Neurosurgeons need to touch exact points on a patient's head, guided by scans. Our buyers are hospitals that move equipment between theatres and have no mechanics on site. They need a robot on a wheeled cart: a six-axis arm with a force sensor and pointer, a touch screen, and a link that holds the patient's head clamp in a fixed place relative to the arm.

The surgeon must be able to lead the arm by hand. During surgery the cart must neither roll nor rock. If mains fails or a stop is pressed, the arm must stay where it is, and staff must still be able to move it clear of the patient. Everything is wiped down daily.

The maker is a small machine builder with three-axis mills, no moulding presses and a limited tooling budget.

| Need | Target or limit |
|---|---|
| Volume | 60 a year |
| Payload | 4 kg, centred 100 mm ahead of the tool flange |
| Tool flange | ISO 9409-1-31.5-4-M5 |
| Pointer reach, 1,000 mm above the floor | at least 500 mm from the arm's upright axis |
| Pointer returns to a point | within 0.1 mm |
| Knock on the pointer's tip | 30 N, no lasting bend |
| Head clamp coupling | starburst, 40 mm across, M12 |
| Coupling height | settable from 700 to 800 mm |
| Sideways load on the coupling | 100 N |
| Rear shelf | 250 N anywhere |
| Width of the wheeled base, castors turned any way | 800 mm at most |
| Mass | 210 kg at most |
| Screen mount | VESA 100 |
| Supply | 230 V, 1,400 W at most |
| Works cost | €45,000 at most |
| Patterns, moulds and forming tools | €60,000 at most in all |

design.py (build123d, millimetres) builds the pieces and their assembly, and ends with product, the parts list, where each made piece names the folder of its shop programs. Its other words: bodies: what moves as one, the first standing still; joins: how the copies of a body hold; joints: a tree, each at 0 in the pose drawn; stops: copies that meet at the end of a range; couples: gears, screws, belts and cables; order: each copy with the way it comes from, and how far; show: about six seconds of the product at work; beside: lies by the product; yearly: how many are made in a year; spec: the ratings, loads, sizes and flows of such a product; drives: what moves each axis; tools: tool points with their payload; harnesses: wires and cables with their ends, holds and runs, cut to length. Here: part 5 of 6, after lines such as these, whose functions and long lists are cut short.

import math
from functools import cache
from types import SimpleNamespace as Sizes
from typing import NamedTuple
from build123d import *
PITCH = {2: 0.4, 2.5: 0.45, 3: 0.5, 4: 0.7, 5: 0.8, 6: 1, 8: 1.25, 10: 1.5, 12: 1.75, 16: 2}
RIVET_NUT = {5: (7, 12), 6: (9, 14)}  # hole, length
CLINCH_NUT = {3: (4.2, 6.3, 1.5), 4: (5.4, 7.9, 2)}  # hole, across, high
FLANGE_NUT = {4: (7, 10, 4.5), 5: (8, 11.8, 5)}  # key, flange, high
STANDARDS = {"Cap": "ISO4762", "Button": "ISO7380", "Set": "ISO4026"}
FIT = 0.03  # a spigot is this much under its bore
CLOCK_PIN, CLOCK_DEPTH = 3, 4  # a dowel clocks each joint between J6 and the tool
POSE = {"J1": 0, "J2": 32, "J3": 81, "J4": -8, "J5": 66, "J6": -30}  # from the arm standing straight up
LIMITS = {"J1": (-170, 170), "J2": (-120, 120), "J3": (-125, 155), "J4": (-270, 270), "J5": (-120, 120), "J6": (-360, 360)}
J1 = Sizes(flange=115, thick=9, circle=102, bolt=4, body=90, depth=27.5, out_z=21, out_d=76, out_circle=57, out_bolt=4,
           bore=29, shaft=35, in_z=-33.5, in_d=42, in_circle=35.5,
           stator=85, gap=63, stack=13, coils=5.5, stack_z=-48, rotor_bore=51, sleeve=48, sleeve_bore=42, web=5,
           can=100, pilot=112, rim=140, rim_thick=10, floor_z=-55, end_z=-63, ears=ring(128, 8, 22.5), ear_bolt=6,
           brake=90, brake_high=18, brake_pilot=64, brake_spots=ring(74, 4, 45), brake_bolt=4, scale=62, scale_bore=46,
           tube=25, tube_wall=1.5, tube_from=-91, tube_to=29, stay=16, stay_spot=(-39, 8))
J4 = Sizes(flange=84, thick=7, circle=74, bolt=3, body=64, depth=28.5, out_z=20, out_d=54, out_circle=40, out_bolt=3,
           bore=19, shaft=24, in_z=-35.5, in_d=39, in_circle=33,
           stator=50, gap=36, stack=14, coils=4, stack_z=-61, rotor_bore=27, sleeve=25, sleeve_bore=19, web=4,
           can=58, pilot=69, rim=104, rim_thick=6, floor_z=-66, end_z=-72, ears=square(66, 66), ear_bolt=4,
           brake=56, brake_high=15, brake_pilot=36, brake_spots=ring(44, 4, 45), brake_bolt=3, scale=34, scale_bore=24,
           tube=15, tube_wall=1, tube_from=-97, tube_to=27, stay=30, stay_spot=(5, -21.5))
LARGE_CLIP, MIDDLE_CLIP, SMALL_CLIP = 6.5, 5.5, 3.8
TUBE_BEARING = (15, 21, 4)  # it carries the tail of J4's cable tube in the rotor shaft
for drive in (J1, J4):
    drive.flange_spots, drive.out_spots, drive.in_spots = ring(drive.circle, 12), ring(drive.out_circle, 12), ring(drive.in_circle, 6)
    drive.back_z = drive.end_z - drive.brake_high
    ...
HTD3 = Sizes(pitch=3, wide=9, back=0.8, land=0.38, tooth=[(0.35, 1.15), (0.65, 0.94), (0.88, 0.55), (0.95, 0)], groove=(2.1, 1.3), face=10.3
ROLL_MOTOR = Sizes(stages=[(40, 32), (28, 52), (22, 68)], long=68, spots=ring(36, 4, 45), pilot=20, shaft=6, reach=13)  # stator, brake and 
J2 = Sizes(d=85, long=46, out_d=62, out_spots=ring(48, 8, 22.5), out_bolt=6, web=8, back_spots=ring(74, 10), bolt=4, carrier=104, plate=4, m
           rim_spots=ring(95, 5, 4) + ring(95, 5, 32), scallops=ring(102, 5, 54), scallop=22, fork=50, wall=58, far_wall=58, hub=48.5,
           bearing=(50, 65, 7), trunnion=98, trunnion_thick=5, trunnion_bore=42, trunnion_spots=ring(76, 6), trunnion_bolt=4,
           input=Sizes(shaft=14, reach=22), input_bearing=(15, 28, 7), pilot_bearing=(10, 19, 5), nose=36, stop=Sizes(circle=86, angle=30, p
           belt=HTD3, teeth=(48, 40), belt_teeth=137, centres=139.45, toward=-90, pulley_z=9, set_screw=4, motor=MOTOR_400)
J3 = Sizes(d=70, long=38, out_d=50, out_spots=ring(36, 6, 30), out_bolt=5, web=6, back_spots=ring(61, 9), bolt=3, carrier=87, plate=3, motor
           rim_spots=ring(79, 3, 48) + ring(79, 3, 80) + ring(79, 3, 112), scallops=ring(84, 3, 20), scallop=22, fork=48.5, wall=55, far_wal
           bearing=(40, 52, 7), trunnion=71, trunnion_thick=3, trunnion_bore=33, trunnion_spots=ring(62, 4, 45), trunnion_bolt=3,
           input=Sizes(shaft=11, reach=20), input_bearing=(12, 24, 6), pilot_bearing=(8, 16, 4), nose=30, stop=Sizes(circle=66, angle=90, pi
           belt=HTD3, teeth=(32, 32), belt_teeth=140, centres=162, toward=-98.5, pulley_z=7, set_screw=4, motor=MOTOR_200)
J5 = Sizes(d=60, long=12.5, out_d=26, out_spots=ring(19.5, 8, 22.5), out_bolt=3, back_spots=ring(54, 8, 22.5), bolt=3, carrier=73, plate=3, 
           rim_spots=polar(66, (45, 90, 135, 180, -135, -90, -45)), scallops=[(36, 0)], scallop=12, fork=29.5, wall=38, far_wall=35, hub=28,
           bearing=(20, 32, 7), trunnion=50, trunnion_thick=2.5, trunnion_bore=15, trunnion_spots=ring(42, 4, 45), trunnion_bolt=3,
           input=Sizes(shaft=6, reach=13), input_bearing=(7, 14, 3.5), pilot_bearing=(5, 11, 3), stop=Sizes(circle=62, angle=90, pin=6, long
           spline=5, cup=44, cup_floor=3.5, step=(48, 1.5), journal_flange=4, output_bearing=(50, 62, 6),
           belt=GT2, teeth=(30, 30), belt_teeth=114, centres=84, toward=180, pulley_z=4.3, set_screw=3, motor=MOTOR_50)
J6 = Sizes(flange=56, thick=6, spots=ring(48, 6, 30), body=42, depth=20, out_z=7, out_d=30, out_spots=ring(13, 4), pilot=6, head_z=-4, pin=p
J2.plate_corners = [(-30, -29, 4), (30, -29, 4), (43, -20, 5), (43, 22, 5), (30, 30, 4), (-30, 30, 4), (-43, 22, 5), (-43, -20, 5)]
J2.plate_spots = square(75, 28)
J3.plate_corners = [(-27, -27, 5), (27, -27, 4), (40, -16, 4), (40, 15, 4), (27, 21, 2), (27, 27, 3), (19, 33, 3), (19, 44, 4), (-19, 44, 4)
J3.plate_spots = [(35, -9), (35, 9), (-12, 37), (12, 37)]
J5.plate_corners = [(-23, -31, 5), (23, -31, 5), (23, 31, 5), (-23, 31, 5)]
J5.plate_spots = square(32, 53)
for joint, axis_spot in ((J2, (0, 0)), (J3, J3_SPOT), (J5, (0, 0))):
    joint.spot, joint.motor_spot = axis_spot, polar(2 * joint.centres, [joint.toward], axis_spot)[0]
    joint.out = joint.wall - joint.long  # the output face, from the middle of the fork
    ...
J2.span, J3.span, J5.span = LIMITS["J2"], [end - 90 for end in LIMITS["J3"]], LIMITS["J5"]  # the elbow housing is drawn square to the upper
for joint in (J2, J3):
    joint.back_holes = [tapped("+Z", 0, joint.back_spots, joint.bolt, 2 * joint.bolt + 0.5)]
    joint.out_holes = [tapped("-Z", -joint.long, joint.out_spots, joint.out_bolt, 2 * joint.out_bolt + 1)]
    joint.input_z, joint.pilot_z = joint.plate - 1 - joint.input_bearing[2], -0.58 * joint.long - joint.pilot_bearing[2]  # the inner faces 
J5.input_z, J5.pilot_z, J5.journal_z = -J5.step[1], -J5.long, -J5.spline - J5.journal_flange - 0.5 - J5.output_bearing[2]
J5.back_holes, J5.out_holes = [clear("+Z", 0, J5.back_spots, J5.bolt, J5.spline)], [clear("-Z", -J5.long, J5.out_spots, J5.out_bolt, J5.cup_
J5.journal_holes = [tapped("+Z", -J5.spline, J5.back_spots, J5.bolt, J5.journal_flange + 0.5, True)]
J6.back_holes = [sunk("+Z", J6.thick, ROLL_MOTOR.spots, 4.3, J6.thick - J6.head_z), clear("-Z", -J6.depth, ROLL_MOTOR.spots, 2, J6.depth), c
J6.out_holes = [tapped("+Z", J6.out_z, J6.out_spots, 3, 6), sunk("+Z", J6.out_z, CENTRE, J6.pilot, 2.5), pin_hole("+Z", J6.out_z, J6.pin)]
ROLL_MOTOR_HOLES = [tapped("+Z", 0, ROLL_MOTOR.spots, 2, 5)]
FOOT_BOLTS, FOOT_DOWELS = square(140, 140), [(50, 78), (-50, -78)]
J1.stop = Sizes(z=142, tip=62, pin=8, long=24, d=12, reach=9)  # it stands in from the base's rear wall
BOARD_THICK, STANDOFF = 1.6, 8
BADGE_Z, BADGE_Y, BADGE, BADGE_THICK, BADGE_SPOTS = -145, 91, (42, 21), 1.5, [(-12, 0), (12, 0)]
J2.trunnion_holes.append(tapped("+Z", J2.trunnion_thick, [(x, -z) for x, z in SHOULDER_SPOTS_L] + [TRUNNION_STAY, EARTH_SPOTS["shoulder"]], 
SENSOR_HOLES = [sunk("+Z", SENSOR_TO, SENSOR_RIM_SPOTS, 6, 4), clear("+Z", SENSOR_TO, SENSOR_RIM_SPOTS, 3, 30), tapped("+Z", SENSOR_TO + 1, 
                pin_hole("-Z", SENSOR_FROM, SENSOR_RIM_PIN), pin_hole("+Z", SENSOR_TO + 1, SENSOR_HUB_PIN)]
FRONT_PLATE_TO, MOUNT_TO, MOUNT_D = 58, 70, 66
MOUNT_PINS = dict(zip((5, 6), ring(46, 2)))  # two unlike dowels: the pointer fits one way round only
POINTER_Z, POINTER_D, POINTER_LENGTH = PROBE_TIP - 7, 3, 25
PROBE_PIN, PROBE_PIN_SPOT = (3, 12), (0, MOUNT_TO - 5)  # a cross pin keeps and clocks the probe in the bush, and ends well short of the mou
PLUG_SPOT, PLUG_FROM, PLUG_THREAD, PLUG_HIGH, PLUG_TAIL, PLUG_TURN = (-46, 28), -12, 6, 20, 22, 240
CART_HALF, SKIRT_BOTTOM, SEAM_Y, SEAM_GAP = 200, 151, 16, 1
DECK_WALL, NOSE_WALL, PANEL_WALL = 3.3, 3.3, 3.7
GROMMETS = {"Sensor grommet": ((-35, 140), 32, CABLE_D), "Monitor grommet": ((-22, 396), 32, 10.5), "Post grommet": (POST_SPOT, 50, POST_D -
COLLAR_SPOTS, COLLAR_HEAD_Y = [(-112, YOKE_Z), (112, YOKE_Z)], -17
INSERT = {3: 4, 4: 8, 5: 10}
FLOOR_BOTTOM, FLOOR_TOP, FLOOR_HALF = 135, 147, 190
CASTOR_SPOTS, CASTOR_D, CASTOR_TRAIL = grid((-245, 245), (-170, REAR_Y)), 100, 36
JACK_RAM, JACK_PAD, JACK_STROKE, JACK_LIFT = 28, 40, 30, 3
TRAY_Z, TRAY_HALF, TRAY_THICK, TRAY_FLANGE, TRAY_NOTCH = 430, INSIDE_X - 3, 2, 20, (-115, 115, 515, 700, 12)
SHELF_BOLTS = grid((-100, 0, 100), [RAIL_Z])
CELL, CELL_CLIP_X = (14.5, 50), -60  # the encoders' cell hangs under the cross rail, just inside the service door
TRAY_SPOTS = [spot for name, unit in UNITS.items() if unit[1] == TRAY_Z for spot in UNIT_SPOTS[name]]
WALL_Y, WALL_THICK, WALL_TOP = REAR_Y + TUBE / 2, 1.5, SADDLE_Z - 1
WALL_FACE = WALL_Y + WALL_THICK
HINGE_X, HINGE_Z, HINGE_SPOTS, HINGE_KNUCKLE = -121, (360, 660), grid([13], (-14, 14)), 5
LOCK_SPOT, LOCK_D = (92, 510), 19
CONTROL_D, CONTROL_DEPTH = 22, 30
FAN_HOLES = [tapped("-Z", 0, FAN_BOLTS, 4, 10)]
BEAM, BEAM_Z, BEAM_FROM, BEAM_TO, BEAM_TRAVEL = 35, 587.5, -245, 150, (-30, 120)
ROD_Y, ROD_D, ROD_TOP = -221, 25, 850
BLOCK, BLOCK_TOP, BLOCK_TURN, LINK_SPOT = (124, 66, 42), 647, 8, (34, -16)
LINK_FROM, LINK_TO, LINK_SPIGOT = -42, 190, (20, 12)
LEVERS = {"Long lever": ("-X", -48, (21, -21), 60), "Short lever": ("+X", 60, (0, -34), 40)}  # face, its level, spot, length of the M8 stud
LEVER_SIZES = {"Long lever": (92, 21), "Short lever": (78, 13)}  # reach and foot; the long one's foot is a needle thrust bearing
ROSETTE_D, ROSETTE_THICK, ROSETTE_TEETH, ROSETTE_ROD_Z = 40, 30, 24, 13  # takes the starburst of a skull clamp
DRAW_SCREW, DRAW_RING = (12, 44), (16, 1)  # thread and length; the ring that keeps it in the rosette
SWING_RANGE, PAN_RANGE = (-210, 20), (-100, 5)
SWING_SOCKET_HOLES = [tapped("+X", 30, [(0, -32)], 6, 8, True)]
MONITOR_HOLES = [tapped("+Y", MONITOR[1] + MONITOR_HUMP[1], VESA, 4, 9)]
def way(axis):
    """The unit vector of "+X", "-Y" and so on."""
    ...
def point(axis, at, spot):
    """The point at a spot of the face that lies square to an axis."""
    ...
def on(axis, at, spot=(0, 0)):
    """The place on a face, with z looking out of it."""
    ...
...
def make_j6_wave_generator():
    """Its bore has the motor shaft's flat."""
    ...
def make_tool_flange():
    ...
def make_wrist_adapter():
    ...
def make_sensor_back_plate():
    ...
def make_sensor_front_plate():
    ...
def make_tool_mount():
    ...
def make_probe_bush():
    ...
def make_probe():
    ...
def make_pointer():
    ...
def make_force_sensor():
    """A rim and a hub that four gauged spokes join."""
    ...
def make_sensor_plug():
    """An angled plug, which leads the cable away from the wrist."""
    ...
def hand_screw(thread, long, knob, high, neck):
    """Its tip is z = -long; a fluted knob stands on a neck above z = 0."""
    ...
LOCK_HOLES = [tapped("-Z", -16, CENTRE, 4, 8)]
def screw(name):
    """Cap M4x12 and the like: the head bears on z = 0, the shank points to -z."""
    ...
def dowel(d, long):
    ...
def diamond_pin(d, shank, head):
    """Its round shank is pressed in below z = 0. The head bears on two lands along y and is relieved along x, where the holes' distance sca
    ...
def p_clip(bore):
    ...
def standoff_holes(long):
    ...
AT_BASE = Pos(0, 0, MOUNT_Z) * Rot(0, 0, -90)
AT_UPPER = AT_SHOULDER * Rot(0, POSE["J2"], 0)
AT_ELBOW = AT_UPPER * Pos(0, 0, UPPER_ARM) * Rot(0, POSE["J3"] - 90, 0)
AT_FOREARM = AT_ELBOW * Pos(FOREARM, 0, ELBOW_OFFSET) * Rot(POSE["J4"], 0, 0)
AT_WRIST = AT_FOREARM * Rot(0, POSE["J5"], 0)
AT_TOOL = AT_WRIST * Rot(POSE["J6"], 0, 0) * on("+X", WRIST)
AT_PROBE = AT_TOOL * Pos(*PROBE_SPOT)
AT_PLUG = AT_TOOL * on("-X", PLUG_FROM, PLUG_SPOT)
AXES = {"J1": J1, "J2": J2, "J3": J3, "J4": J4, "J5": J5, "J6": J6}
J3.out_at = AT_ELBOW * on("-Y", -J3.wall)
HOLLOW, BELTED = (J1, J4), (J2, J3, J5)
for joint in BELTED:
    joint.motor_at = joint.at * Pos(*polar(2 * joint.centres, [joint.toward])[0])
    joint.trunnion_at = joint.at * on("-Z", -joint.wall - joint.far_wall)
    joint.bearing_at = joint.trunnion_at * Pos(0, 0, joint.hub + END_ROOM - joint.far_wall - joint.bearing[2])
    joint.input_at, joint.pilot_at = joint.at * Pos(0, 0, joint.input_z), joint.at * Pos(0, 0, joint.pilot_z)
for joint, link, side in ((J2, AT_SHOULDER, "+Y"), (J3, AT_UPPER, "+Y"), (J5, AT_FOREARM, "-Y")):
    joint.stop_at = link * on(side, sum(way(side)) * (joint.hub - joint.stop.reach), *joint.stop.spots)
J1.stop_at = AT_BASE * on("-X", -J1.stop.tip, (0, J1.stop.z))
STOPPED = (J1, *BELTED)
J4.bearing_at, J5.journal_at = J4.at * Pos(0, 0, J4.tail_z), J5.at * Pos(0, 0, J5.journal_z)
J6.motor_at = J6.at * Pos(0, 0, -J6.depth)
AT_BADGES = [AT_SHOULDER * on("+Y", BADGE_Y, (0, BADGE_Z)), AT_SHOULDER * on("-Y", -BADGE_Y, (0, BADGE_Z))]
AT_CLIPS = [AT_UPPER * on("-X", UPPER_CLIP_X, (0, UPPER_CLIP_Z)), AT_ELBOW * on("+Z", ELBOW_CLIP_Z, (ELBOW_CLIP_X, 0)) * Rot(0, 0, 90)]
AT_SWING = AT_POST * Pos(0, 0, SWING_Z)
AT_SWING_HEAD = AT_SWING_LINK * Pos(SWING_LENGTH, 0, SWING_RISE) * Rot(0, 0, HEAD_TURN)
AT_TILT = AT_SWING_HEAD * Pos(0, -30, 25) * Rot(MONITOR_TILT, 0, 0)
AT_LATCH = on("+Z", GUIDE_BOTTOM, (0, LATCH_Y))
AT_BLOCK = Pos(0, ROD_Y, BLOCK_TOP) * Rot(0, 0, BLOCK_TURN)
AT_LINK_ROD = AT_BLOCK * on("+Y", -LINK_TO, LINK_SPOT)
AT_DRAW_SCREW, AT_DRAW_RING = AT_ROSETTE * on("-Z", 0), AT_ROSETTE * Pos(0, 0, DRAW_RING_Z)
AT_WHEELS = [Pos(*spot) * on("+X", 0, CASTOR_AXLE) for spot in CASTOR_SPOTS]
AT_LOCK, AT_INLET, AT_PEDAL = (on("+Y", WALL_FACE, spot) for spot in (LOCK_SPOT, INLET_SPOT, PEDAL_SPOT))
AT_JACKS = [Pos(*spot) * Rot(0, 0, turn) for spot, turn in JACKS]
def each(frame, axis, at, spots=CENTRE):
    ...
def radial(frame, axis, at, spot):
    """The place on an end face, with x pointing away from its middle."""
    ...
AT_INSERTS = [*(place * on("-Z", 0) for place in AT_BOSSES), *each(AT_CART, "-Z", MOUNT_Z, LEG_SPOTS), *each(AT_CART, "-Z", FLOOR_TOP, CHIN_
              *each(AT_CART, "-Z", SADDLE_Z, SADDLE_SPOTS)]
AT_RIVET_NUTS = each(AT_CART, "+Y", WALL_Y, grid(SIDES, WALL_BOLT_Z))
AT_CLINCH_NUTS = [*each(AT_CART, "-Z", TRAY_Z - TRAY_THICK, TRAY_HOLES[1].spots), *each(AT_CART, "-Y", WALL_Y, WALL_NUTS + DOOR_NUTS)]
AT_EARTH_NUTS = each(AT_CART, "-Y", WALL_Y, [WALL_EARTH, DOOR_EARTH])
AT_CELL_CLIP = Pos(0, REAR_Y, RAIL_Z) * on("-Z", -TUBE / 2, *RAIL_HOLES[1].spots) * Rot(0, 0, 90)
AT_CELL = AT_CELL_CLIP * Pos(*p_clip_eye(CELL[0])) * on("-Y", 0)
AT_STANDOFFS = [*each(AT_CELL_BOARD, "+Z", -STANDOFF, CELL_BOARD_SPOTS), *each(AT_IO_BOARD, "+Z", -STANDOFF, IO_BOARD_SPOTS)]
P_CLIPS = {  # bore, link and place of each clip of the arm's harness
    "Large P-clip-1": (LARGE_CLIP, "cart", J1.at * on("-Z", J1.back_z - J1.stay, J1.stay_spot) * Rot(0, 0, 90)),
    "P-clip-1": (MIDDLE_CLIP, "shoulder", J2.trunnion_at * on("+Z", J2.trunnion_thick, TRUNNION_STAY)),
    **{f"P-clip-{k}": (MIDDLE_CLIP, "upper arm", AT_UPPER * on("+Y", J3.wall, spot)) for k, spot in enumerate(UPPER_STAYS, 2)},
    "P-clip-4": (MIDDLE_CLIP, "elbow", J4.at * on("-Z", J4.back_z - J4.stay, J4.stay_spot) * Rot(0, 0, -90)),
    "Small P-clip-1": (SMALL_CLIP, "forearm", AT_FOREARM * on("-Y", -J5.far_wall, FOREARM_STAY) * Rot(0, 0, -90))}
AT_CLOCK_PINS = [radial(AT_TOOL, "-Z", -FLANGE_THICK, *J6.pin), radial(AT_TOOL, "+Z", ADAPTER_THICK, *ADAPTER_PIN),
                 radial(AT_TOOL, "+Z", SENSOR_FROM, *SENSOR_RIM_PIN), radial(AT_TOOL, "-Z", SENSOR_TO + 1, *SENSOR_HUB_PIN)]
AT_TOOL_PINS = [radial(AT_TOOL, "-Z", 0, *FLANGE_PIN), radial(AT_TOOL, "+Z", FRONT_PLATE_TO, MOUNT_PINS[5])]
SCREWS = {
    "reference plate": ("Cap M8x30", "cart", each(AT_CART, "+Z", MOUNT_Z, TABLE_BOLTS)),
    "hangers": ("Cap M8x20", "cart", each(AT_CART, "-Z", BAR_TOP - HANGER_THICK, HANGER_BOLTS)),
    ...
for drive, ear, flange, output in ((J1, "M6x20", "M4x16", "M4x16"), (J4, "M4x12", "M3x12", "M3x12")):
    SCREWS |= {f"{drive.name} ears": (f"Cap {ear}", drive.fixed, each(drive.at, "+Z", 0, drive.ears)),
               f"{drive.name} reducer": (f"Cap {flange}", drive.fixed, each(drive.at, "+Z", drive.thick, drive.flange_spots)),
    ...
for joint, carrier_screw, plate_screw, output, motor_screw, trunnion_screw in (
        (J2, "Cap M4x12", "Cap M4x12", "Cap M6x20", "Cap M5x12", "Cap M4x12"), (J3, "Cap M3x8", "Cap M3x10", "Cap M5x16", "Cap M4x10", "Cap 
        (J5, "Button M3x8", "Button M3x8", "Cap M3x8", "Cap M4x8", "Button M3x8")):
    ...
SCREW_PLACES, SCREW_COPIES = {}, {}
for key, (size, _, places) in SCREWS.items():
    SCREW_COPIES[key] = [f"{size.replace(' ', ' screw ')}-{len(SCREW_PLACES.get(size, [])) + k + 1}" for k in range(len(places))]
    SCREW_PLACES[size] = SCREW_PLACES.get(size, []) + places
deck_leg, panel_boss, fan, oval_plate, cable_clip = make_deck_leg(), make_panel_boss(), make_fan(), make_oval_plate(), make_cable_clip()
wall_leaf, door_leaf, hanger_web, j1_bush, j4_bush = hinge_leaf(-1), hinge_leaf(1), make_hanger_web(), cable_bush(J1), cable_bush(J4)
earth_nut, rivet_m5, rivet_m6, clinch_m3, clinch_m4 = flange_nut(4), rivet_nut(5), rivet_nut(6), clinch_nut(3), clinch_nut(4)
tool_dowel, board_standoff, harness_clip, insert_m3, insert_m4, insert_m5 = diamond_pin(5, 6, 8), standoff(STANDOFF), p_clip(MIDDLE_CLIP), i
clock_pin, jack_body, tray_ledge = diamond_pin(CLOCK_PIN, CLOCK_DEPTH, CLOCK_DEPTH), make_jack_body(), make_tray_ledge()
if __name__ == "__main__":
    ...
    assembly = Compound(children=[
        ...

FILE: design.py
        AT_UPPER * make_upper_arm(),  # Upper arm-1
        AT_UPPER * make_upper_belt_cover(),  # Upper belt cover-1
        AT_UPPER * make_upper_cable_cover(),  # Upper cable cover-1
        AT_UPPER * make_upper_hatch(),  # Upper hatch-1
        P_CLIPS["Large P-clip-1"][2] * p_clip(LARGE_CLIP),  # Large P-clip-1
        *[place * harness_clip for bore, _, place in P_CLIPS.values() if bore == MIDDLE_CLIP],  # P-clip
        P_CLIPS["Small P-clip-1"][2] * p_clip(SMALL_CLIP),  # Small P-clip-1
        J3.at * make_j3_carrier(),  # J3 carrier-1
        J3.motor_at * make_j3_motor_plate(),  # J3 motor plate-1
        J3.trunnion_at * make_j3_trunnion(),  # J3 trunnion-1
        J3.at * cup_reducer(J3),  # J3 reducer-1
        J3.out_at * cup_output(J3),  # J3 output-1
        J3.at * wave_generator(J3),  # J3 wave generator-1
        J3.at * pulley(J3, 0),  # J3 input pulley-1
        J3.motor_at * servo_motor(J3.motor),  # J3 motor-1
        J3.motor_at * servo_shaft(J3.motor),  # J3 rotor-1
        J3.motor_at * pulley(J3, 1),  # J3 rotor pulley-1
        J3.at * Rot(0, 0, J3.toward) * timing_belt(J3),  # J3 belt-1
        J3.bearing_at * bearing_inner(J3.bearing),  # J3 bearing inner ring-1
        J3.bearing_at * bearing_outer(J3.bearing),  # J3 bearing outer ring-1
        J3.input_at * bearing_inner(J3.input_bearing),  # J3 input bearing inner ring-1
        J3.input_at * bearing_outer(J3.input_bearing),  # J3 input bearing outer ring-1
        J3.pilot_at * bearing_inner(J3.pilot_bearing),  # J3 pilot bearing inner ring-1
        J3.pilot_at * bearing_outer(J3.pilot_bearing),  # J3 pilot bearing outer ring-1
        J3.stop_at * stop_pin(J3),  # J3 stop pin-1
        J3.stop_at * stop_buffer(J3),  # J3 buffer-1
        AT_ELBOW * make_elbow_housing(),  # Elbow housing-1
        AT_ELBOW * make_elbow_cap(),  # Elbow cap-1
        J4.at * make_j4_motor_housing(),  # J4 motor housing-1
        J4.at * make_j4_rotor_shaft(),  # J4 rotor shaft-1

        J4.at * make_j4_cable_tube(),  # J4 cable tube-1
        J4.at * hollow_reducer(J4),  # J4 reducer-1
        J4.out_at * hollow_output(J4),  # J4 output-1
        J4.at * hollow_input(J4),  # J4 wave generator-1
        J4.at * stator(J4),  # J4 stator-1
        J4.at * rotor(J4),  # J4 rotor-1
        J4.at * brake(J4),  # J4 brake-1
        J4.at * brake_disc(J4),  # J4 brake disc-1
        J4.at * encoder_ring(J4),  # J4 encoder ring-1
        J4.at * encoder_reader(J4),  # J4 encoder reader-1
        J4.bearing_at * bearing_inner(TUBE_BEARING),  # J4 tube bearing inner ring-1
        J4.bearing_at * bearing_outer(TUBE_BEARING),  # J4 tube bearing outer ring-1
        AT_FOREARM * make_forearm(),  # Forearm-1
        AT_FOREARM * make_forearm_belt_cover(),  # Forearm belt cover-1
        AT_FOREARM * make_forearm_cable_cover(),  # Forearm cable cover-1
        AT_FOREARM * make_port_plug(),  # Port plug-1
        J5.at * make_j5_carrier(),  # J5 carrier-1
        J5.motor_at * make_j5_motor_plate(),  # J5 motor plate-1
        J5.trunnion_at * make_j5_trunnion(),  # J5 trunnion-1
        J5.at * make_j5_reducer(),  # J5 reducer-1
        J5.out_at * make_j5_output(),  # J5 output-1
        J5.at * wave_generator(J5),  # J5 wave generator-1
        J5.at * pulley(J5, 0),  # J5 input pulley-1
        J5.motor_at * servo_motor(J5.motor),  # J5 motor-1
        J5.motor_at * servo_shaft(J5.motor),  # J5 rotor-1
        J5.motor_at * pulley(J5, 1),  # J5 rotor pulley-1
        J5.at * Rot(0, 0, J5.toward) * timing_belt(J5),  # J5 belt-1
        J5.bearing_at * bearing_inner(J5.bearing),  # J5 bearing inner ring-1
        J5.bearing_at * bearing_outer(J5.bearing),  # J5 bearing outer ring-1
        J5.input_at * bearing_inner(J5.input_bearing),  # J5 input bearing inner ring-1
        J5.input_at * bearing_outer(J5.input_bearing),  # J5 input bearing outer ring-1
        J5.pilot_at * bearing_inner(J5.pilot_bearing),  # J5 pilot bearing inner ring-1
        J5.pilot_at * bearing_outer(J5.pilot_bearing),  # J5 pilot bearing outer ring-1
        J5.stop_at * stop_pin(J5),  # J5 stop pin-1
        J5.stop_at * stop_buffer(J5),  # J5 buffer-1
        J5.at * make_j5_journal(),  # J5 journal-1
        J5.journal_at * bearing_inner(J5.output_bearing),  # J5 output bearing inner ring-1
        J5.journal_at * bearing_outer(J5.output_bearing),  # J5 output bearing outer ring-1
        AT_WRIST * make_wrist_body(),  # Wrist body-1
        J6.at * make_j6_reducer(),  # J6 reducer-1
        J6.out_at * make_j6_output(),  # J6 output-1
        J6.at * make_j6_wave_generator(),  # J6 wave generator-1
        J6.motor_at * make_j6_motor(),  # J6 motor-1
        J6.motor_at * servo_shaft(ROLL_MOTOR),  # J6 rotor-1
        *[place * cable_clip for place in AT_CLIPS],  # Cable clip
        AT_TOOL * make_tool_flange(),  # Tool flange-1
        AT_TOOL * make_wrist_adapter(),  # Wrist adapter-1
        AT_TOOL * make_sensor_back_plate(),  # Sensor back plate-1
        AT_TOOL * make_force_sensor(),  # Force sensor-1
        AT_TOOL * make_sensor_front_plate(),  # Sensor front plate-1
        AT_TOOL * make_tool_mount(),  # Tool mount-1
        AT_PLUG * make_sensor_plug(),  # Sensor plug-1
        AT_TOOL * Pos(0, 0, MOUNT_TO) * hand_screw(6, 22, 20, 14, 5),  # Thumb screw-1
        AT_PROBE * make_probe_bush(),  # Probe bush-1
        AT_PROBE * make_probe(),  # Probe-1
        AT_PROBE * on("+Y", -PROBE_PIN[1] / 2, PROBE_PIN_SPOT) * dowel(*PROBE_PIN),  # Probe pin-1
        AT_PROBE * on("+Y", -3, (0, POINTER_Z)) * make_pointer(),  # Pointer-1
        AT_BASE * Pos(*FOOT_DOWELS[0], -8) * dowel(6, 16),  # Foot dowel-1
        radial(AT_BASE, "+Z", 0, FOOT_DOWELS[1]) * diamond_pin(6, 8, 7),  # Foot diamond pin-1
        *[place * tool_dowel for place in AT_TOOL_PINS],  # Tool dowel
        AT_TOOL * Pos(*MOUNT_PINS[6], FRONT_PLATE_TO - 6) * dowel(6, 14),  # Key dowel-1
        *[place * clock_pin for place in AT_CLOCK_PINS],  # Clocking dowel
        *[place * earth_nut for place in AT_EARTH_NUTS],  # Earth nut M4
        *[place * rivet_m5 for place in AT_RIVET_NUTS],  # Rivet nut M5
        *[on("+Y", WALL_Y, spot) * rivet_m6 for spot in SHELF_BOLTS],  # Rivet nut M6
        *[place * clinch_m3 for place in AT_CLINCH_NUTS],  # Clinch nut M3
        *[on("-Z", TRAY_Z - TRAY_THICK, spot) * clinch_m4 for spot in TRAY_SPOTS],  # Clinch nut M4
        AT_CELL_CLIP * p_clip(CELL[0]),  # Cell clip-1
        AT_CELL * rod("Z", CELL[0], -CELL[1] / 2, CELL[1] / 2),  # Encoder cell-1
        *[J1.at * on(*mouth) * j1_bush for mouth in (("+Z", J1.tube_to), ("-Z", J1.tube_from))],  # J1 cable bush
        *[J4.at * on(*mouth) * j4_bush for mouth in (("+Z", J4.tube_to), ("-Z", J4.tube_from))],  # J4 cable bush
        *[place * board_standoff for place in AT_STANDOFFS],  # Standoff
        *[place * insert_m5 for place in AT_INSERTS],  # Insert M5
        *[place * insert_m3 for place in each(AT_BADGES[1], "+Z", 0, BADGE_SPOTS)],  # Insert M3
        *[on("-Y", SEAM_Y, spot) * insert_m4 for spot in COLLAR_SPOTS],  # Insert M4
        *[place * screw("Button M3x6") for place in SCREW_PLACES["Button M3x6"]],  # Button screw M3x6
        *[place * screw("Button M3x8") for place in SCREW_PLACES["Button M3x8"]],  # Button screw M3x8
        *[place * screw("Button M3x12") for place in SCREW_PLACES["Button M3x12"]],  # Button screw M3x12
        *[place * screw("Button M4x8") for place in SCREW_PLACES["Button M4x8"]],  # Button screw M4x8
        *[place * screw("Button M4x10") for place in SCREW_PLACES["Button M4x10"]],  # Button screw M4x10
        *[place * screw("Button M5x12") for place in SCREW_PLACES["Button M5x12"]],  # Button screw M5x12
        *[place * screw("Button M5x16") for place in SCREW_PLACES["Button M5x16"]],  # Button screw M5x16
        *[place * screw("Cap M2x20") for place in SCREW_PLACES["Cap M2x20"]],  # Cap screw M2x20
        *[place * screw("Cap M2.5x12") for place in SCREW_PLACES["Cap M2.5x12"]],  # Cap screw M2.5x12
        *[place * screw("Cap M3x5") for place in SCREW_PLACES["Cap M3x5"]],  # Cap screw M3x5
        *[place * screw("Cap M3x6") for place in SCREW_PLACES["Cap M3x6"]],  # Cap screw M3x6
        *[place * screw("Cap M3x8") for place in SCREW_PLACES["Cap M3x8"]],  # Cap screw M3x8
        *[place * screw("Cap M3x10") for place in SCREW_PLACES["Cap M3x10"]],  # Cap screw M3x10
        *[place * screw("Cap M3x12") for place in SCREW_PLACES["Cap M3x12"]],  # Cap screw M3x12
        *[place * screw("Cap M3x16") for place in SCREW_PLACES["Cap M3x16"]],  # Cap screw M3x16
        *[place * screw("Cap M3x20") for place in SCREW_PLACES["Cap M3x20"]],  # Cap screw M3x20
        *[place * screw("Cap M3x25") for place in SCREW_PLACES["Cap M3x25"]],  # Cap screw M3x25
        *[place * screw("Cap M3x30") for place in SCREW_PLACES["Cap M3x30"]],  # Cap screw M3x30
        *[place * screw("Cap M4x6") for place in SCREW_PLACES["Cap M4x6"]],  # Cap screw M4x6
        *[place * screw("Cap M4x8") for place in SCREW_PLACES["Cap M4x8"]],  # Cap screw M4x8
        *[place * screw("Cap M4x10") for place in SCREW_PLACES["Cap M4x10"]],  # Cap screw M4x10
        *[place * screw("Cap M4x12") for place in SCREW_PLACES["Cap M4x12"]],  # Cap screw M4x12
        *[place * screw("Cap M4x16") for place in SCREW_PLACES["Cap M4x16"]],  # Cap screw M4x16
        *[place * screw("Cap M4x25") for place in SCREW_PLACES["Cap M4x25"]],  # Cap screw M4x25
        *[place * screw("Cap M4x40") for place in SCREW_PLACES["Cap M4x40"]],  # Cap screw M4x40
        *[place * screw("Cap M5x12") for place in SCREW_PLACES["Cap M5x12"]],  # Cap screw M5x12
        *[place * screw("Cap M5x16") for place in SCREW_PLACES["Cap M5x16"]],  # Cap screw M5x16
        *[place * screw("Cap M5x20") for place in SCREW_PLACES["Cap M5x20"]],  # Cap screw M5x20
        *[place * screw("Cap M5x25") for place in SCREW_PLACES["Cap M5x25"]],  # Cap screw M5x25
        *[place * screw("Cap M5x30") for place in SCREW_PLACES["Cap M5x30"]],  # Cap screw M5x30
        *[place * screw("Cap M6x10") for place in SCREW_PLACES["Cap M6x10"]],  # Cap screw M6x10
        *[place * screw("Cap M6x16") for place in SCREW_PLACES["Cap M6x16"]],  # Cap screw M6x16
        *[place * screw("Cap M6x20") for place in SCREW_PLACES["Cap M6x20"]],  # Cap screw M6x20
        *[place * screw("Cap M8x16") for place in SCREW_PLACES["Cap M8x16"]],  # Cap screw M8x16
        *[place * screw("Cap M8x20") for place in SCREW_PLACES["Cap M8x20"]],  # Cap screw M8x20
        *[place * screw("Cap M8x30") for place in SCREW_PLACES["Cap M8x30"]],  # Cap screw M8x30
        *[place * screw("Set M3x5") for place in SCREW_PLACES["Set M3x5"]],  # Set screw M3x5
        *[place * screw("Set M4x5") for place in SCREW_PLACES["Set M4x5"]],  # Set screw M4x5
        *[place * screw("Set M6x8") for place in SCREW_PLACES["Set M6x8"]],  # Set screw M6x8
        *[place * screw("Set M6x12") for place in SCREW_PLACES["Set M6x12"]],  # Set screw M6x12
    ])


# ---------------------------------------------------------------- the product
def spot_of(frame, x=0, y=0, z=0):
    """A point of a frame, in the cart's coordinates."""
    return [round(c, 3) for c in (frame * Pos(x, y, z)).position]


def aim(frame, x=0, y=0, z=1):
    """A direction of a frame, in the cart's coordinates."""
    return [round(c, 6) for c in (frame * Pos(x, y, z)).position - frame.position]


def copies(name, count=1, first=1):
    return [f"{name}-{k}" for k in range(first, first + count)]


def firsts(*names):
    return [f"{name}-1" for name in names]


def thread(d, start, end, male=True, pitch=None, axis="Z", spot=(0, 0)):
    return {"male": male, "d": d, "pitch": pitch or PITCH[d], "from": list(point(axis, start, spot)), "to": list(point(axis, end, spot))}


def threads(table):
    return [thread(h.d, h.at, h.at - h.depth * sum(way(h.axis)), False, None, h.axis, spot) for h in table if h.kind == "tap" for spot in h.spots]


def bought(name, material, finish, grams, tapping=()):
    return {"bought": name, "material": material, "finish": finish, "grams": grams, **({"threads": list(tapping)} if tapping else {})}


WHITE, BLUE, GREY, BLACK = "#f1f2ee paint", "#8fbdd3 paint", "#8b9092 paint", "black plastic"
ALUMINIUM, STAINLESS, STEEL = "aluminium 6061-T6", "stainless steel 304", "mild steel S235"
MADE = [("aluminium A356", WHITE, ["Base", "Shoulder", "Upper arm", "Elbow housing", "Forearm"]),
        ("PA12", WHITE, ["Shoulder belt cover", "Shoulder cap", "Upper belt cover", "Upper cable cover", "Upper hatch", "Elbow cap", "Forearm belt cover", "Forearm cable cover", "Port plug"]),
        ("PA12", "white plastic", ["Cable clip"]),
        (ALUMINIUM, "#2a2b2e anodised", ["Wrist body", "Wrist adapter"]),
        (ALUMINIUM, "aluminium", ["J1 motor housing", "J4 motor housing", "Sensor back plate", "Sensor front plate", "Reference plate", "Beam guide", "Hanger web", "Clamp block", "Post foot"]),
        (ALUMINIUM, GREY, ["Monitor post"]),
        ("aluminium 5052-H32", WHITE, ["Floor lid"]), ("aluminium 5052-H32", "#55595b paint", ["Oval plate"]),
        ("aluminium 5052-H32", "aluminium", ["Socket plate"]),
        ("steel C45", "blackened steel", ["J1 rotor shaft", "J4 rotor shaft", "J2 trunnion", "J3 trunnion", "J5 trunnion", "J5 journal", "J5 carrier"]),
        ("bakelite", BLACK, ["Probe bush"]),
        (STAINLESS, "stainless steel", ["J1 cable tube", "J4 cable tube", "Tool flange", "Tool mount", "Head beam", "Upright rod", "Link rod", "Rosette"]),
        ("stainless steel 420", "stainless steel", ["Probe", "Pointer"]),
        (STEEL, "zinc steel", ["J2 carrier", "J2 motor plate", "J3 carrier", "J3 motor plate", "J5 motor plate", "Tray", "Left hanger", "Right hanger", "Guide cap"]),
        (STEEL, "dark grey paint", ["Floor plate", "Upright", "Rear upright", "Front rail", "Rear rail", "Cross rail", "Cross bar", "Grip bar", "Tray ledge"]),
        ("phosphor bronze", "bronze", ["Gib"]), ("rubber EPDM", "black rubber", ["Deck wiper", "Nose wiper"]),
        (STEEL, WHITE, ["Shelf core"]), (STEEL, BLUE, ["Rear wall", "Service door"]),
        ("ABS", BLUE, ["Deck", "Nose"]), ("ABS", WHITE, ["Left panel", "Right panel"]), ("PETG", WHITE, ["Shelf"]),
        ("ABS", "white plastic", ["Deck leg", "Panel boss"]), ("PETG", "white plastic", ["Deck yoke", "Nose yoke", "Chin block", "Grip saddle"]),
        ("FR4", "green", ["Encoder board", "Interface board"])]
PIECES = {name: {"folder": name.lower().replace(" ", "_"), "material": material, "finish": finish} for material, finish, names in MADE for name in names}

CASTOR = "twin-wheel medical castor 100, M12 x 12, total brake, 100 kg"
SWING_ARM = "monitor arm with friction joints and settable turn stops, pole socket 45, VESA 100, 10 kg"
PLUNGER = "clamping knob 34 with index plunger, M12, pin 6, travel 7, spring return"
LOCK = "cam lock 19 x 14, cranked cam 40"
HINGE = "surface hinge 40 x 44, for M3, stop at 110 degrees"
DISPLAY = "medical touch monitor 23 inch, 24 V 35 W, HDMI, USB, VESA 100"
LIFTING_FOOT = f"linear actuator for a lifting foot, 24 V 17 W, 1000 N, stroke {JACK_STROKE}, 4 mm/s, self-locking, with end switches and rubber pad"
CONTROL_THREAD = [thread(CONTROL_D, -WALL_THICK, -14, pitch=1)]
PIECES |= {
    "Castor stem": bought(CASTOR, "zinc steel", "zinc steel", 110, [thread(12, FLOOR_BOTTOM, FLOOR_TOP)]),
    "Castor body": bought(CASTOR, "PA6", "light grey plastic", 330), "Castor wheels": bought(CASTOR, "PA6", "grey plastic", 360),
    "Jack body": bought(LIFTING_FOOT, "aluminium", "aluminium", 750), "Jack": bought(LIFTING_FOOT, "stainless steel", "stainless steel", 480),
    "Latch body": bought(PLUNGER, "stainless steel", "stainless steel", 16, [thread(12, 0, 18)]), "Latch pin": bought(PLUNGER, "hardened steel", BLACK, 16),
    **{name: bought(f"adjustable clamping lever {LEVER_SIZES[name][0]}{kind}, stud M8 x {long}", "stainless steel", "stainless steel", grams, [thread(8, 0, -long)])
       for (name, (*_, long)), kind, grams in zip(LEVERS.items(), (" with thrust bearing", ""), (215, 163))},
    "Draw screw": bought("captive star knob screw M12 x 44, knob 38", "stainless steel", "stainless steel", 190, [thread(DRAW_SCREW[0], -ROSETTE_THICK, -DRAW_SCREW[1])]),
    "Draw screw ring": bought("circlip for a shaft of 12", "stainless steel", "stainless steel", 0.7) | {"flexible": True},
    "Thumb screw": bought("knurled thumb screw M6 x 22", "stainless steel", "stainless steel", 28, [thread(6, 0, -22)]),
    "Isolation transformer": bought("medical isolation transformer 230 V / 230 V 1500 VA with thermal fuse, boxed", "steel", "light grey paint", 16000),
    "Backup battery": bought("uninterruptible power supply 230 V 1500 VA, sealed lead battery, fused", "steel", "black paint", 13000),
    "Arm controller": bought("six-axis servo controller 230 V 1 kVA, mains current capped at 3 A, five drives for 200 V motors and one for 48 V with its own supply, "
                             "two-channel enable and safe torque off, brake outputs 24 V with release inputs that work while it is dead, motor windings shorted while it is dead or stopped", "steel", "light grey paint", 10000),
    "Computer": bought("planning computer 230 V 250 W, Ethernet, HDMI, RS-485", "steel", "black paint", 6000),
    "Power supply": bought("enclosed power supply 230 V to 24 V 6.5 A, fused", "aluminium", "aluminium", 520),
    "Safety relay": bought("safety relay 24 V 3 W, three two-channel inputs with cross-fault test, monitored reset, four force-guided contacts", "PA6", "yellow plastic", 380),
    **{f"Earth nut M{d}": bought(f"serrated flange lock nut M{d}", "zinc steel", "zinc steel", d / 2.5, [thread(d, 0, high, False)]) for d, (*_, high) in FLANGE_NUT.items()},
    **{f"Rivet nut M{d}": bought(f"knurled rivet nut M{d}, flush head", "zinc steel", "zinc steel", d / 2.5, [thread(d, -long / 2, -long, False)]) for d, (_, long) in RIVET_NUT.items()},
    **{f"Clinch nut M{d}": bought(f"self-clinching nut M{d}, for 1.4 sheet and more", "hardened steel", "zinc steel", d / 8, [thread(d, high, -1.4, False)]) for d, (*_, high) in CLINCH_NUT.items()},
    "Encoder cell": bought("lithium cell ER14505, 3.6 V 2.6 Ah, with leads and plug", "steel", "purple plastic", 19),
    "Cell clip": bought(f"nylon cable clamp, P shape, for {CELL[0]} mm, M3", "PA6", BLACK, 1),
    **{f"{drive.name} cable bush": bought(f"barbed nylon edge bush for a {drive.tube - 2 * drive.tube_wall:g} bore", "PA6", "white plastic", 0.4) for drive in HOLLOW},
    **{name: bought(f"split sealing grommet, hole {hole}, bore {bore:g}", "rubber EPDM", "black rubber", 8) for name, (_, hole, bore) in GROMMETS.items()},
    "Push button": bought("flush push button, 22 hole, 1 NO, 24 V 3 A", "stainless steel", "stainless steel", 30, CONTROL_THREAD),
    "Key switch": bought("reversing key switch, 22 hole, two poles, sprung to its middle, 24 V 6 A", "zinc die-cast", "chrome", 55, CONTROL_THREAD),
    "Brake selector": bought("rotary switch, 22 hole, off and six ways, 24 V 2 A", "PA6", BLACK, 28, CONTROL_THREAD),
    "USB socket": bought("USB-A panel coupler, 22 hole", "PA6", BLACK, 20, CONTROL_THREAD),
    "Network socket": bought("RJ45 panel coupler with medical network isolator, 22 hole", "PA6", BLACK, 22, CONTROL_THREAD),
    "Panel nut": bought("panel nut M22 x 1, key 27", "PA6", BLACK, 2, [thread(CONTROL_D, 0, 5, False, 1)]),
    "Foot switch": bought("guarded safety foot switch 24 V, hold-to-run 2 NO, with mushroom emergency stop 2 NC and cord, IPX8", "aluminium", "yellow paint", 1900),
    "Fan": bought("fan 80 x 25, 24 V 2 W", "PBT", BLACK, 85, threads(FAN_HOLES)),
    "Mains inlet": bought("IEC C14 inlet 250 V 10 A with two-pole switch, two fuses T8 A and medical filter", "PA6", BLACK, 95),
    "Stop button": bought("sealed mushroom emergency stop switch, 22 hole, 2 NC, 24 V 3 A", "PA6", "red plastic", 45, [thread(CONTROL_D, -DECK_WALL, -14, pitch=1)]),
    "Stop button nut": bought("panel nut M22 x 1, key 30", "PA6", BLACK, 2, [thread(CONTROL_D, 0, 5, False, 1)]),
    "Pedal socket": bought("push-pull panel socket, 8 poles, for the foot switch", "brass", "chrome", 18, [thread(16, -WALL_THICK, -12, pitch=1)]),
    "Pedal socket nut": bought("panel nut M16 x 1", "brass", "nickel", 3, [thread(16, 0, 3, False, 1)]),
    "Wall leaf": bought(HINGE, "zinc die-cast", "black paint", 30), "Door leaf": bought(HINGE, "zinc die-cast", "black paint", 25),
    "Lock body": bought(LOCK, "zinc die-cast", "chrome", 18, [thread(LOCK_D, 0, -14, pitch=1)]), "Lock plug": bought(LOCK, "zinc die-cast", "chrome", 14, threads(LOCK_HOLES)),
    "Lock cam": bought(LOCK, "zinc steel", "zinc steel", 13), "Lock nut": bought(LOCK, "zinc steel", "zinc steel", 3, [thread(LOCK_D, 0, 3, False, 1)]),
    "Swing socket": bought(SWING_ARM, "aluminium", GREY, 300, threads(SWING_SOCKET_HOLES)), "Swing link": bought(SWING_ARM, "aluminium", GREY, 1200),
    "Swing head": bought(SWING_ARM, "aluminium", GREY, 190), "Swing plate": bought(SWING_ARM, "steel", "black paint", 380),
    "Monitor": bought(DISPLAY, "ABS", BLACK, 4200, threads(MONITOR_HOLES)), "Monitor screen": bought(DISPLAY, "glass", "#0b0d16 plastic", 700),
    "Arm socket": bought("hybrid flange socket M40 for motors, brakes and encoder bus", "zinc die-cast", "nickel", 120),
    "Force sensor": bought("six-axis force and torque sensor 200 N 10 N m, 24 V 2 W, RS-485", "aluminium", "#c41e2a paint", 340, threads(SENSOR_HOLES) + [thread(8, PLUG_FROM, PLUG_FROM - PLUG_THREAD, True, 1, "X", PLUG_SPOT)]),
    "Sensor plug": bought("M8 cable plug, 4 poles, screened", "brass", BLACK, 12, [thread(8, 0, PLUG_THREAD + 1, False, 1)]),
    "Foot dowel": {"bought": "ISO2338 6x16"}, "Key dowel": {"bought": "ISO2338 6x14"},
    **{name: bought(f"diamond locating pin {d} x {long}, shank m6, head {d - FIT:g}, hardened and ground", "stainless steel 420", "stainless steel", grams)
       for name, d, long, grams in (("Foot diamond pin", 6, 15, 2.6), ("Tool dowel", 5, 14, 1.6), ("Clocking dowel", CLOCK_PIN, 2 * CLOCK_DEPTH, 0.4))},
    **{f"{axis.name} stop pin": bought(f"hardened dowel pin {axis.stop.pin} m6 x {axis.stop.long}, steel, ISO 8734", "hardened steel, 60 HRC", "ground steel", grams)
       for axis, grams in zip(STOPPED, (9.5, 7.9, 3.6, 3.1))},
    "Probe pin": bought(f"slotted spring pin ISO 8752 {PROBE_PIN[0]} x {PROBE_PIN[1]}, heavy duty, stainless", "stainless spring steel 301", "stainless steel", 0.4),
    "Lock washer": bought("large washer ISO7093 M4, 12 x 1, zinc steel", "zinc steel", "zinc steel", 0.8),
    **{f"{axis.name} buffer": bought(f"buffer sleeve {axis.stop.pin} x {axis.stop.d} x {axis.stop.reach:g}, 90 Shore A", "rubber NBR", "black rubber", axis.stop.d * axis.stop.reach / 160) for axis in STOPPED},
    **{f"Insert M{d}": {"bought": f"INSERT M{d}x{long}"} for d, long in INSERT.items()},
    **{name: bought(f"hexagon standoff M3 x {long}, male-female", "brass", "nickel", 0.2 * long, [thread(3, 0, -5)] + threads(standoff_holes(long)))
       for name, long in (("Standoff", STANDOFF), ("J1 stay", J1.stay), ("J4 stay", J4.stay))},
    **{clip[:-2]: bought(f"nylon cable clamp, P shape, for {bore} mm, M3", "PA6", BLACK, 0.4) for clip, (bore, _, _) in P_CLIPS.items()},
    **{size.replace(" ", " screw "): {"bought": f"{STANDARDS[size.split()[0]]} {size.split()[1]}"} for size in SCREW_PLACES}}
for drive, reducer, motor, holding, grams in (
        (J1, "hollow unit 25, 80 to 1, 63 N m, bore 29", "85 x 13, 200 V 400 W, 1.4 N m", 2, (1428, 420, 200, 330, 120, 520, 60, 45)),
        (J4, "hollow unit 17, 80 to 1, 22 N m, bore 19, input flange 39", "50 x 14, 200 V 100 W, 0.42 N m", 0.5, (680, 200, 120, 130, 70, 180, 20, 15))):
    reducer, motor, holder = f"strain wave reducer, {reducer}", f"frameless servo motor {motor}, 6000 rpm at most", f"spring-applied brake {drive.brake}, 24 V 8 W, {holding} N m"
    encoder = f"absolute ring encoder {drive.scale}, 19 bit, multiturn, 7 to 14 V, RS-485"
    PIECES |= {f"{drive.name} {part}": bought(name, material, finish, weight, threads(table)) for weight, (part, name, material, finish, table) in zip(grams, (
        ("reducer", reducer, "alloy steel", "grey steel", []), ("output", reducer, "bearing steel", "bright steel", drive.out_holes),
        ("wave generator", reducer, "alloy steel", "bright steel", drive.in_holes), ("stator", motor, "electrical steel", "copper", []), ("rotor", motor, "steel", "nickel", []),
        ("brake", holder, "steel", "blackened steel", drive.brake_holes), ("brake disc", holder, "steel", "grey steel", []), ("encoder ring", encoder, "stainless steel", "dark grey paint", [])))}
    PIECES[f"{drive.name} encoder reader"] = bought(encoder, "FR4", BLACK, 6)
CUP_GEAR, SERVO = "strain wave cup gear with crossed roller bearing, seals and input shaft on two ball bearings, size", "AC servo motor 200 V"
for joint, reducer, motor, grams in (
        (J2, f"{CUP_GEAR} 25 high torque, 100 to 1, 87 N m", f"{SERVO} 400 W, 1.27 N m", (1150, 520, 200, 1650, 95)),
        (J3, f"{CUP_GEAR} 20, 100 to 1, 40 N m", f"{SERVO} 200 W, 0.64 N m", (700, 290, 100, 1150, 50)),
        (J5, "flat strain wave gear set with input shaft and its two ball bearings, size 17, 80 to 1, 15 N m", f"{SERVO} 50 W, 0.16 N m", (45, 20, 40, 470, 25)),
        (J6, "strain wave reducer unit with crossed roller bearing and seals, size 11, 50 to 1, 3.5 N m", "brushless servo motor 48 V 65 W, 0.11 N m, bus terminated", (160, 60, 40, 290, 10))):
    joint.unit, motor = reducer, f"{motor}, 6000 rpm at most, with 24 V brake and 17 bit absolute encoder for 7 to 14 V"
    PIECES |= {f"{joint.name} {part}": bought(name, "alloy steel", finish, weight, threads(table)) for weight, (part, name, finish, table) in zip(grams, (
        ("reducer", reducer, "blackened steel", joint.back_holes), ("output", reducer, "bright steel", joint.out_holes), ("wave generator", reducer, "bright steel", []),
        ("motor", motor, "black paint", ROLL_MOTOR_HOLES * (joint is J6)), ("rotor", motor, "bright steel", [])))}
BEARINGS = {name: (f"thin section ball bearing {number}-2RS", grams) for name, number, grams in (
    ("J2 bearing", 6810, 26), ("J3 bearing", 6808, 17), ("J5 bearing", 6804, 9), ("J5 output bearing", 6710, 17), ("J4 tube bearing", 6702, 1.7))}
for joint, input_grams, pilot_grams in ((J2, 8, 2.5), (J3, 5, 1.6), (J5, 1, 0.6)):
    BEARINGS |= {f"{joint.name} input bearing": (joint.unit, input_grams), f"{joint.name} pilot bearing": (joint.unit, pilot_grams)}
    profile = "HTD 3M" if joint.belt is HTD3 else "GT2"
    PIECES[f"{joint.name} belt"] = bought(f"timing belt {profile}, {joint.belt_teeth * joint.belt.pitch} long, {joint.belt.wide} wide", "rubber CR", "black rubber", joint.belt.wide)
    for wheel, (shaft, flanges) in enumerate((("input", "no"), ("rotor", "two"))):
        PIECES[f"{joint.name} {shaft} pulley"] = bought(f"timing pulley {profile}, {joint.teeth[wheel]} teeth, {flanges} flanges, bore {joint.shafts[wheel].shaft}", "aluminium", "aluminium",
                                                       round(pitch_radius(joint, wheel) ** 2 / 11), threads(pulley_holes(joint, wheel)))
PIECES |= {f"{bearing} {side} ring": bought(name, "bearing steel", "bright steel", grams) for bearing, (name, grams) in BEARINGS.items() for side in ("inner", "outer")}

BODIES = {
    "cart": [],
    "shoulder": firsts("Shoulder", "Shoulder belt cover", "Shoulder cap", "Floor lid") + copies("Oval plate", 2) + copies("Insert M3", 2),
    "upper arm": firsts("Upper arm", "Upper belt cover", "Upper cable cover", "Upper hatch", "Cable clip"),
    "elbow": firsts("Elbow housing", "Elbow cap") + ["Cable clip-2"],
    "forearm": firsts("Forearm", "Forearm belt cover", "Forearm cable cover", "Port plug", "J5 journal"),
    "wrist": firsts("Wrist body", "J6 reducer", "J6 motor"),
    "tool": firsts("J6 output", "Tool flange", "Wrist adapter", "Sensor back plate", "Force sensor", "Sensor plug", "Sensor front plate", "Tool mount", "Thumb screw", "Probe", "Pointer")
    + firsts("Probe bush", "Probe pin", "Key dowel") + copies("Tool dowel", 2) + copies("Clocking dowel", 4),
    "J6 rotor": firsts("J6 rotor", "J6 wave generator"),
    "beam": firsts("Head beam", "Upright rod"), "latch": firsts("Latch pin"), "clamp block": firsts("Clamp block", *LEVERS), "link rod": firsts("Link rod", "Rosette"),
    "draw screw": firsts("Draw screw", "Draw screw ring"),
    "swing link": firsts("Swing link"), "swing head": firsts("Swing head"), "monitor": firsts("Swing plate", "Monitor", "Monitor screen"),
    "door": firsts("Service door", "Lock body", "Lock nut") + copies("Door leaf", 2) + copies("Clinch nut M3", 4, 11) + ["Earth nut M4-2"],
    "lock": firsts("Lock plug", "Lock cam", "Lock washer")}
RIVETED = [*3 * ["Rear upright-1"], *3 * ["Rear upright-2"], *3 * firsts("Cross rail")]

JOINS = [*([f"Upright-{k + 1}", other, "weld"] for k in range(4) for other in ("Floor plate-1", f"Cross bar-{k % 2 + 1}", f"Front rail-{k // 2 + 1}", f"Tray ledge-{k // 2 + 1}")),
         *([f"Rear upright-{k}", other, "weld"] for k in (1, 2) for other in ("Floor plate-1", "Cross rail-1", "Grip bar-1", f"Rear rail-{k}", f"Tray ledge-{k}")),
         *([f"Rear rail-{k}", f"Upright-{2 * k}", "weld"] for k in (1, 2)),
         *([part, "Deck-1", "glue"] for part in copies("Deck leg", 4) + firsts("Deck yoke", "Grip saddle", "Deck wiper")),
         *([part, "Nose-1", "glue"] for part in firsts("Nose yoke", "Chin block", "Nose wiper")), ["Draw screw ring-1", "Draw screw-1", "snap"],
         *([boss, ("Left panel-1", "Right panel-1")[k // 6], "glue"] for k, boss in enumerate(copies("Panel boss", 12))),
         *([part, tube, "crimp"] for part, tube in zip(copies("Rivet nut M5", 6) + copies("Rivet nut M6", 3), RIVETED)),
         *([part, sheet, "press"] for part, sheet in zip(copies("Clinch nut M4", 16) + copies("Clinch nut M3", 14), 20 * firsts("Tray") + 6 * firsts("Rear wall") + 4 * firsts("Service door"))),
         # The knurled brass inserts are pressed in hot, and the plastic melts round them
         *([*pair, "press"] for pair in zip(copies("Insert M5", 26), copies("Panel boss", 12) + copies("Deck leg", 4) + 2 * firsts("Chin block") + 4 * firsts("Shelf") + 4 * firsts("Grip saddle"))),
         *([part, "Deck yoke-1", "press"] for part in copies("Insert M4", 2)), *([part, "Shoulder belt cover-1", "press"] for part in copies("Insert M3", 2)),
         # Each diamond pin is pressed in with its lands square to the line from its pilot or round dowel.
         *([pin, "Reference plate-1", "press"] for pin in firsts("Foot dowel", "Foot diamond pin")),
         *([*pair, "press"] for pair in zip(copies("Tool dowel", 2) + firsts("Key dowel"), firsts("Wrist adapter", "Sensor front plate", "Sensor front plate"))),
         *([*pair, "press"] for pair in zip(copies("Clocking dowel", 4), firsts("Tool flange", "Wrist adapter", "Sensor back plate", "Sensor front plate"))),
         ["Rosette-1", "Link rod-1", "weld"], ["Encoder cell-1", "Cell clip-1", "clamp"], ["Port plug-1", "Forearm-1", "glue"],
         ["Probe-1", "Probe bush-1", "glue"], ["Probe pin-1", "Probe-1", "press"],
         ["Probe bush-1", "Tool mount-1", "glue"], ["Pointer-1", "Probe-1", "solder"], ["J6 wave generator-1", "J6 rotor-1", "glue"]]


def motion(name, kind, fixed, moved, frame, span=None, axis=(0, 0, 1), **more):
    return {"name": name, "type": kind, "on": fixed, "moves": moved, "at": spot_of(frame), "axis": aim(frame, *axis), **({"range": span} if span else {}), **more}


# J1, J2, J3 and J5 end on buffered stops; the controller stays 2 degrees inside them, and keeps the arm off itself, the post and the cart.
# It must hold the arm still unless switches, which have still to be worked out, show the monitor in a set place.
# To home the arm it creeps each of these four on to a stop, which gives the motor's turn; J4 and J6 are set with a level on the forearm's spot faces and the tool's dowels.
JOINTS = [motion(name, "hinge", axis.fixed, axis.moved, axis.at, [end - POSE[name] for end in LIMITS[name]], (0, 0, axis.sense)) for name, axis in AXES.items()]
COUPLES = []
for name, axis in AXES.items():
    fast = f"{name} input" if axis in BELTED else f"{name} rotor"
    JOINTS.append(motion(fast, "hinge", axis.fixed, fast, axis.at, axis=(0, 0, axis.sense)))
    COUPLES.append({"follows": fast, "drive": name, "ratio": -axis.ratio, "between": firsts(f"{name} wave generator", f"{name} output"), "unit": True})


def of(axis, *parts):
    return [f"{axis.name} {part}-1" for part in parts]


def rings(axis, bearing):
    return of(axis, f"{bearing} inner ring", f"{bearing} outer ring")


for drive in HOLLOW:
    BODIES[drive.fixed] += of(drive, "motor housing", "reducer", "stator", "brake", "encoder reader", "stay")
    BODIES[drive.moved] += of(drive, "output", "cable tube") + copies(f"{drive.name} cable bush", 2)
    JOINS += [[bush, *of(drive, "cable tube"), "press"] for bush in copies(f"{drive.name} cable bush", 2)]
    BODIES[f"{drive.name} rotor"] = of(drive, "wave generator", "rotor shaft", "rotor", "brake disc", "encoder ring")
    JOINS += [[*of(drive, "stator", "motor housing"), "glue"], [*of(drive, "rotor", "rotor shaft"), "glue"], [*of(drive, "cable tube"), BODIES[drive.moved][0], "glue"],
              [*of(drive, "brake disc", "rotor shaft"), "glue"], [*of(drive, "encoder ring", "rotor shaft"), "glue"]]
for joint in BELTED:
    BODIES[joint.fixed] += of(joint, "carrier", "reducer", "motor plate", "motor", "belt", "trunnion", "bearing inner ring")
    BODIES[joint.moved] += of(joint, "output", "bearing outer ring")
    BODIES |= {f"{joint.name} input": of(joint, "wave generator", "input pulley"), f"{joint.name} rotor": of(joint, "rotor", "rotor pulley")}
    JOINS += [[*of(joint, "bearing inner ring", "trunnion"), "press"], [*of(joint, "bearing outer ring"), BODIES[joint.moved][0], "glue"]]
    JOINTS.append(motion(f"{joint.name} rotor", "hinge", joint.fixed, f"{joint.name} rotor", joint.motor_at, axis=(0, 0, joint.sense)))
    COUPLES.append({"follows": f"{joint.name} rotor", "drive": f"{joint.name} input", "between": of(joint, "rotor pulley", "input pulley"), "belt": f"{joint.name} belt-1"})
for axis, bearing, *bodies in ((J4, "tube bearing", "forearm", "J4 rotor"), (J5, "output bearing", "forearm", "wrist"),
                               *((joint, "input bearing", f"{joint.name} input", joint.fixed) for joint in BELTED), *((joint, "pilot bearing", f"{joint.name} input", joint.moved) for joint in BELTED)):
    for copy, body in zip(rings(axis, bearing), bodies):
        BODIES[body].append(copy)
JOINS += [[*pair, "glue"] for pair in zip(rings(J4, "tube bearing") + rings(J5, "output bearing"), firsts("J4 cable tube", "J4 rotor shaft", "J5 journal", "Wrist body"))]
for axis, casting in zip(STOPPED, firsts("Base", "Shoulder", "Upper arm", "Forearm")):
    BODIES[axis.fixed] += of(axis, "stop pin", "buffer")
    JOINS += [[*of(axis, "stop pin"), casting, "press"], [*of(axis, "buffer", "stop pin"), "glue"]]
for clip, (_, body, _) in P_CLIPS.items():
    BODIES[body].append(clip)
for key, (_, body, _) in SCREWS.items():
    BODIES[body] += SCREW_COPIES[key]
JOINTS += [
    motion("latch", "slide", "cart", "latch", AT_LATCH, [0, 7], (0, 0, -1), holds_by=firsts("Latch body", "Latch pin")),
    motion("beam", "slide", "cart", "beam", Pos(0, 0, BEAM_Z), list(BEAM_TRAVEL), (0, -1, 0), after={"latch": 7}, holds_by=firsts("Latch pin", "Head beam")),
    motion("clamp block", "turn-slide", "beam", "clamp block", AT_BLOCK, {"slide": [0, ROD_TOP - BLOCK_TOP], "turn": [-70, 47]}, comes_out=True, holds_by=firsts("Clamp block", "Upright rod")),
    motion("link rod", "turn-slide", "clamp block", "link rod", AT_LINK_ROD, {"slide": [BLOCK[1] / 2 - LINK_TO, 0], "turn": [-180, 180]}, (0, 0, -1),
           after={"latch": 7, "beam": BEAM_TRAVEL[1]}, holds_by=firsts("Clamp block", "Link rod")),
    motion("draw screw", "hinge", "link rod", "draw screw", AT_DRAW_SCREW),
    motion("swing", "hinge", "cart", "swing link", AT_SWING, list(SWING_RANGE), holds_by=firsts("Swing socket", "Swing link")),
    motion("pan", "hinge", "swing link", "swing head", AT_SWING_HEAD, list(PAN_RANGE), holds_by=firsts("Swing link", "Swing head")),
    motion("tilt", "hinge", "swing head", "monitor", AT_TILT, [-20, 8], (1, 0, 0), holds_by=firsts("Swing head", "Swing plate")),
    motion("door", "hinge", "cart", "door", Pos(HINGE_X, WALL_FACE + HINGE_KNUCKLE, HINGE_Z[0]), [0, 110], after={"lock": 90}, holds_by="hand"),
    motion("lock", "hinge", "door", "lock", AT_LOCK, [0, 90], holds_by=firsts("Lock body", "Lock plug"))]
for k, (castor, wheels, foot) in enumerate(zip(CASTOR_SPOTS, AT_WHEELS, AT_JACKS), 1):
    BODIES |= {f"castor {k}": [f"Castor body-{k}"], f"wheels {k}": [f"Castor wheels-{k}"], f"jack {k}": [f"Jack-{k}"]}
    JOINTS += [motion(f"castor {k}", "hinge", "cart", f"castor {k}", Pos(*castor, FLOOR_BOTTOM)), motion(f"wheels {k}", "hinge", f"castor {k}", f"wheels {k}", wheels),
               motion(f"jack {k}", "slide", "cart", f"jack {k}", foot * Pos(0, 0, FLOOR_TOP), [0, JACK_STROKE])]

# Rated and peak torque in N m, degrees a second. Through the reducers, at 70%, the motors give 78, 107, 45, 24, 9 and 3.8 N m up to their rated speeds.
# The speeds are reached lightly loaded, with the motors at 5700 rpm at most; beside a patient the tool is kept under 50 mm/s.
RATINGS = {"J1": (63, 137, 425), "J2": (87, 157, 283), "J3": (40, 82, 309), "J4": (22, 43, 425), "J5": (7.8, 23, 327), "J6": (3.5, 8.3, 680)}
DRIVES = [{"joint": name, "by": of(AXES[name], "stator" if AXES[name] in HOLLOW else "motor", "rotor"), "rated": rated, "peak": peak, "speed": speed, "brake": True}
          for name, (rated, peak, speed) in RATINGS.items()]
DRIVES += [{"joint": f"jack {k}", "by": [f"Jack body-{k}", f"Jack-{k}"], "rated": 1000, "peak": 1500, "speed": 4, "brake": True} for k in range(1, 5)]  # N, mm a second; their screws lock themselves


def put(parts, frame=None, axis="+Z", travel=60):
    """A step: these copies come from along an axis of a frame."""
    parts = [parts if parts[0] == "@" or parts[-1].isdigit() else f"{parts}-1"] if isinstance(parts, str) else parts
    return {"put": parts, **({"from": aim(frame, *way(axis)), "travel": travel} if frame is not None else {})}


def fasten(*keys):
    return [put(SCREW_COPIES[key], SCREWS[key][2][0], "+Z", int(SCREWS[key][0].split("x")[1]) + 6) for key in keys]


def fasten_from_below(key):
    """The screws are brought in from the front, under the reference plate."""
    return {"put": SCREW_COPIES[key], "path": [[0, 0, -50], [0, -500, 0]]}
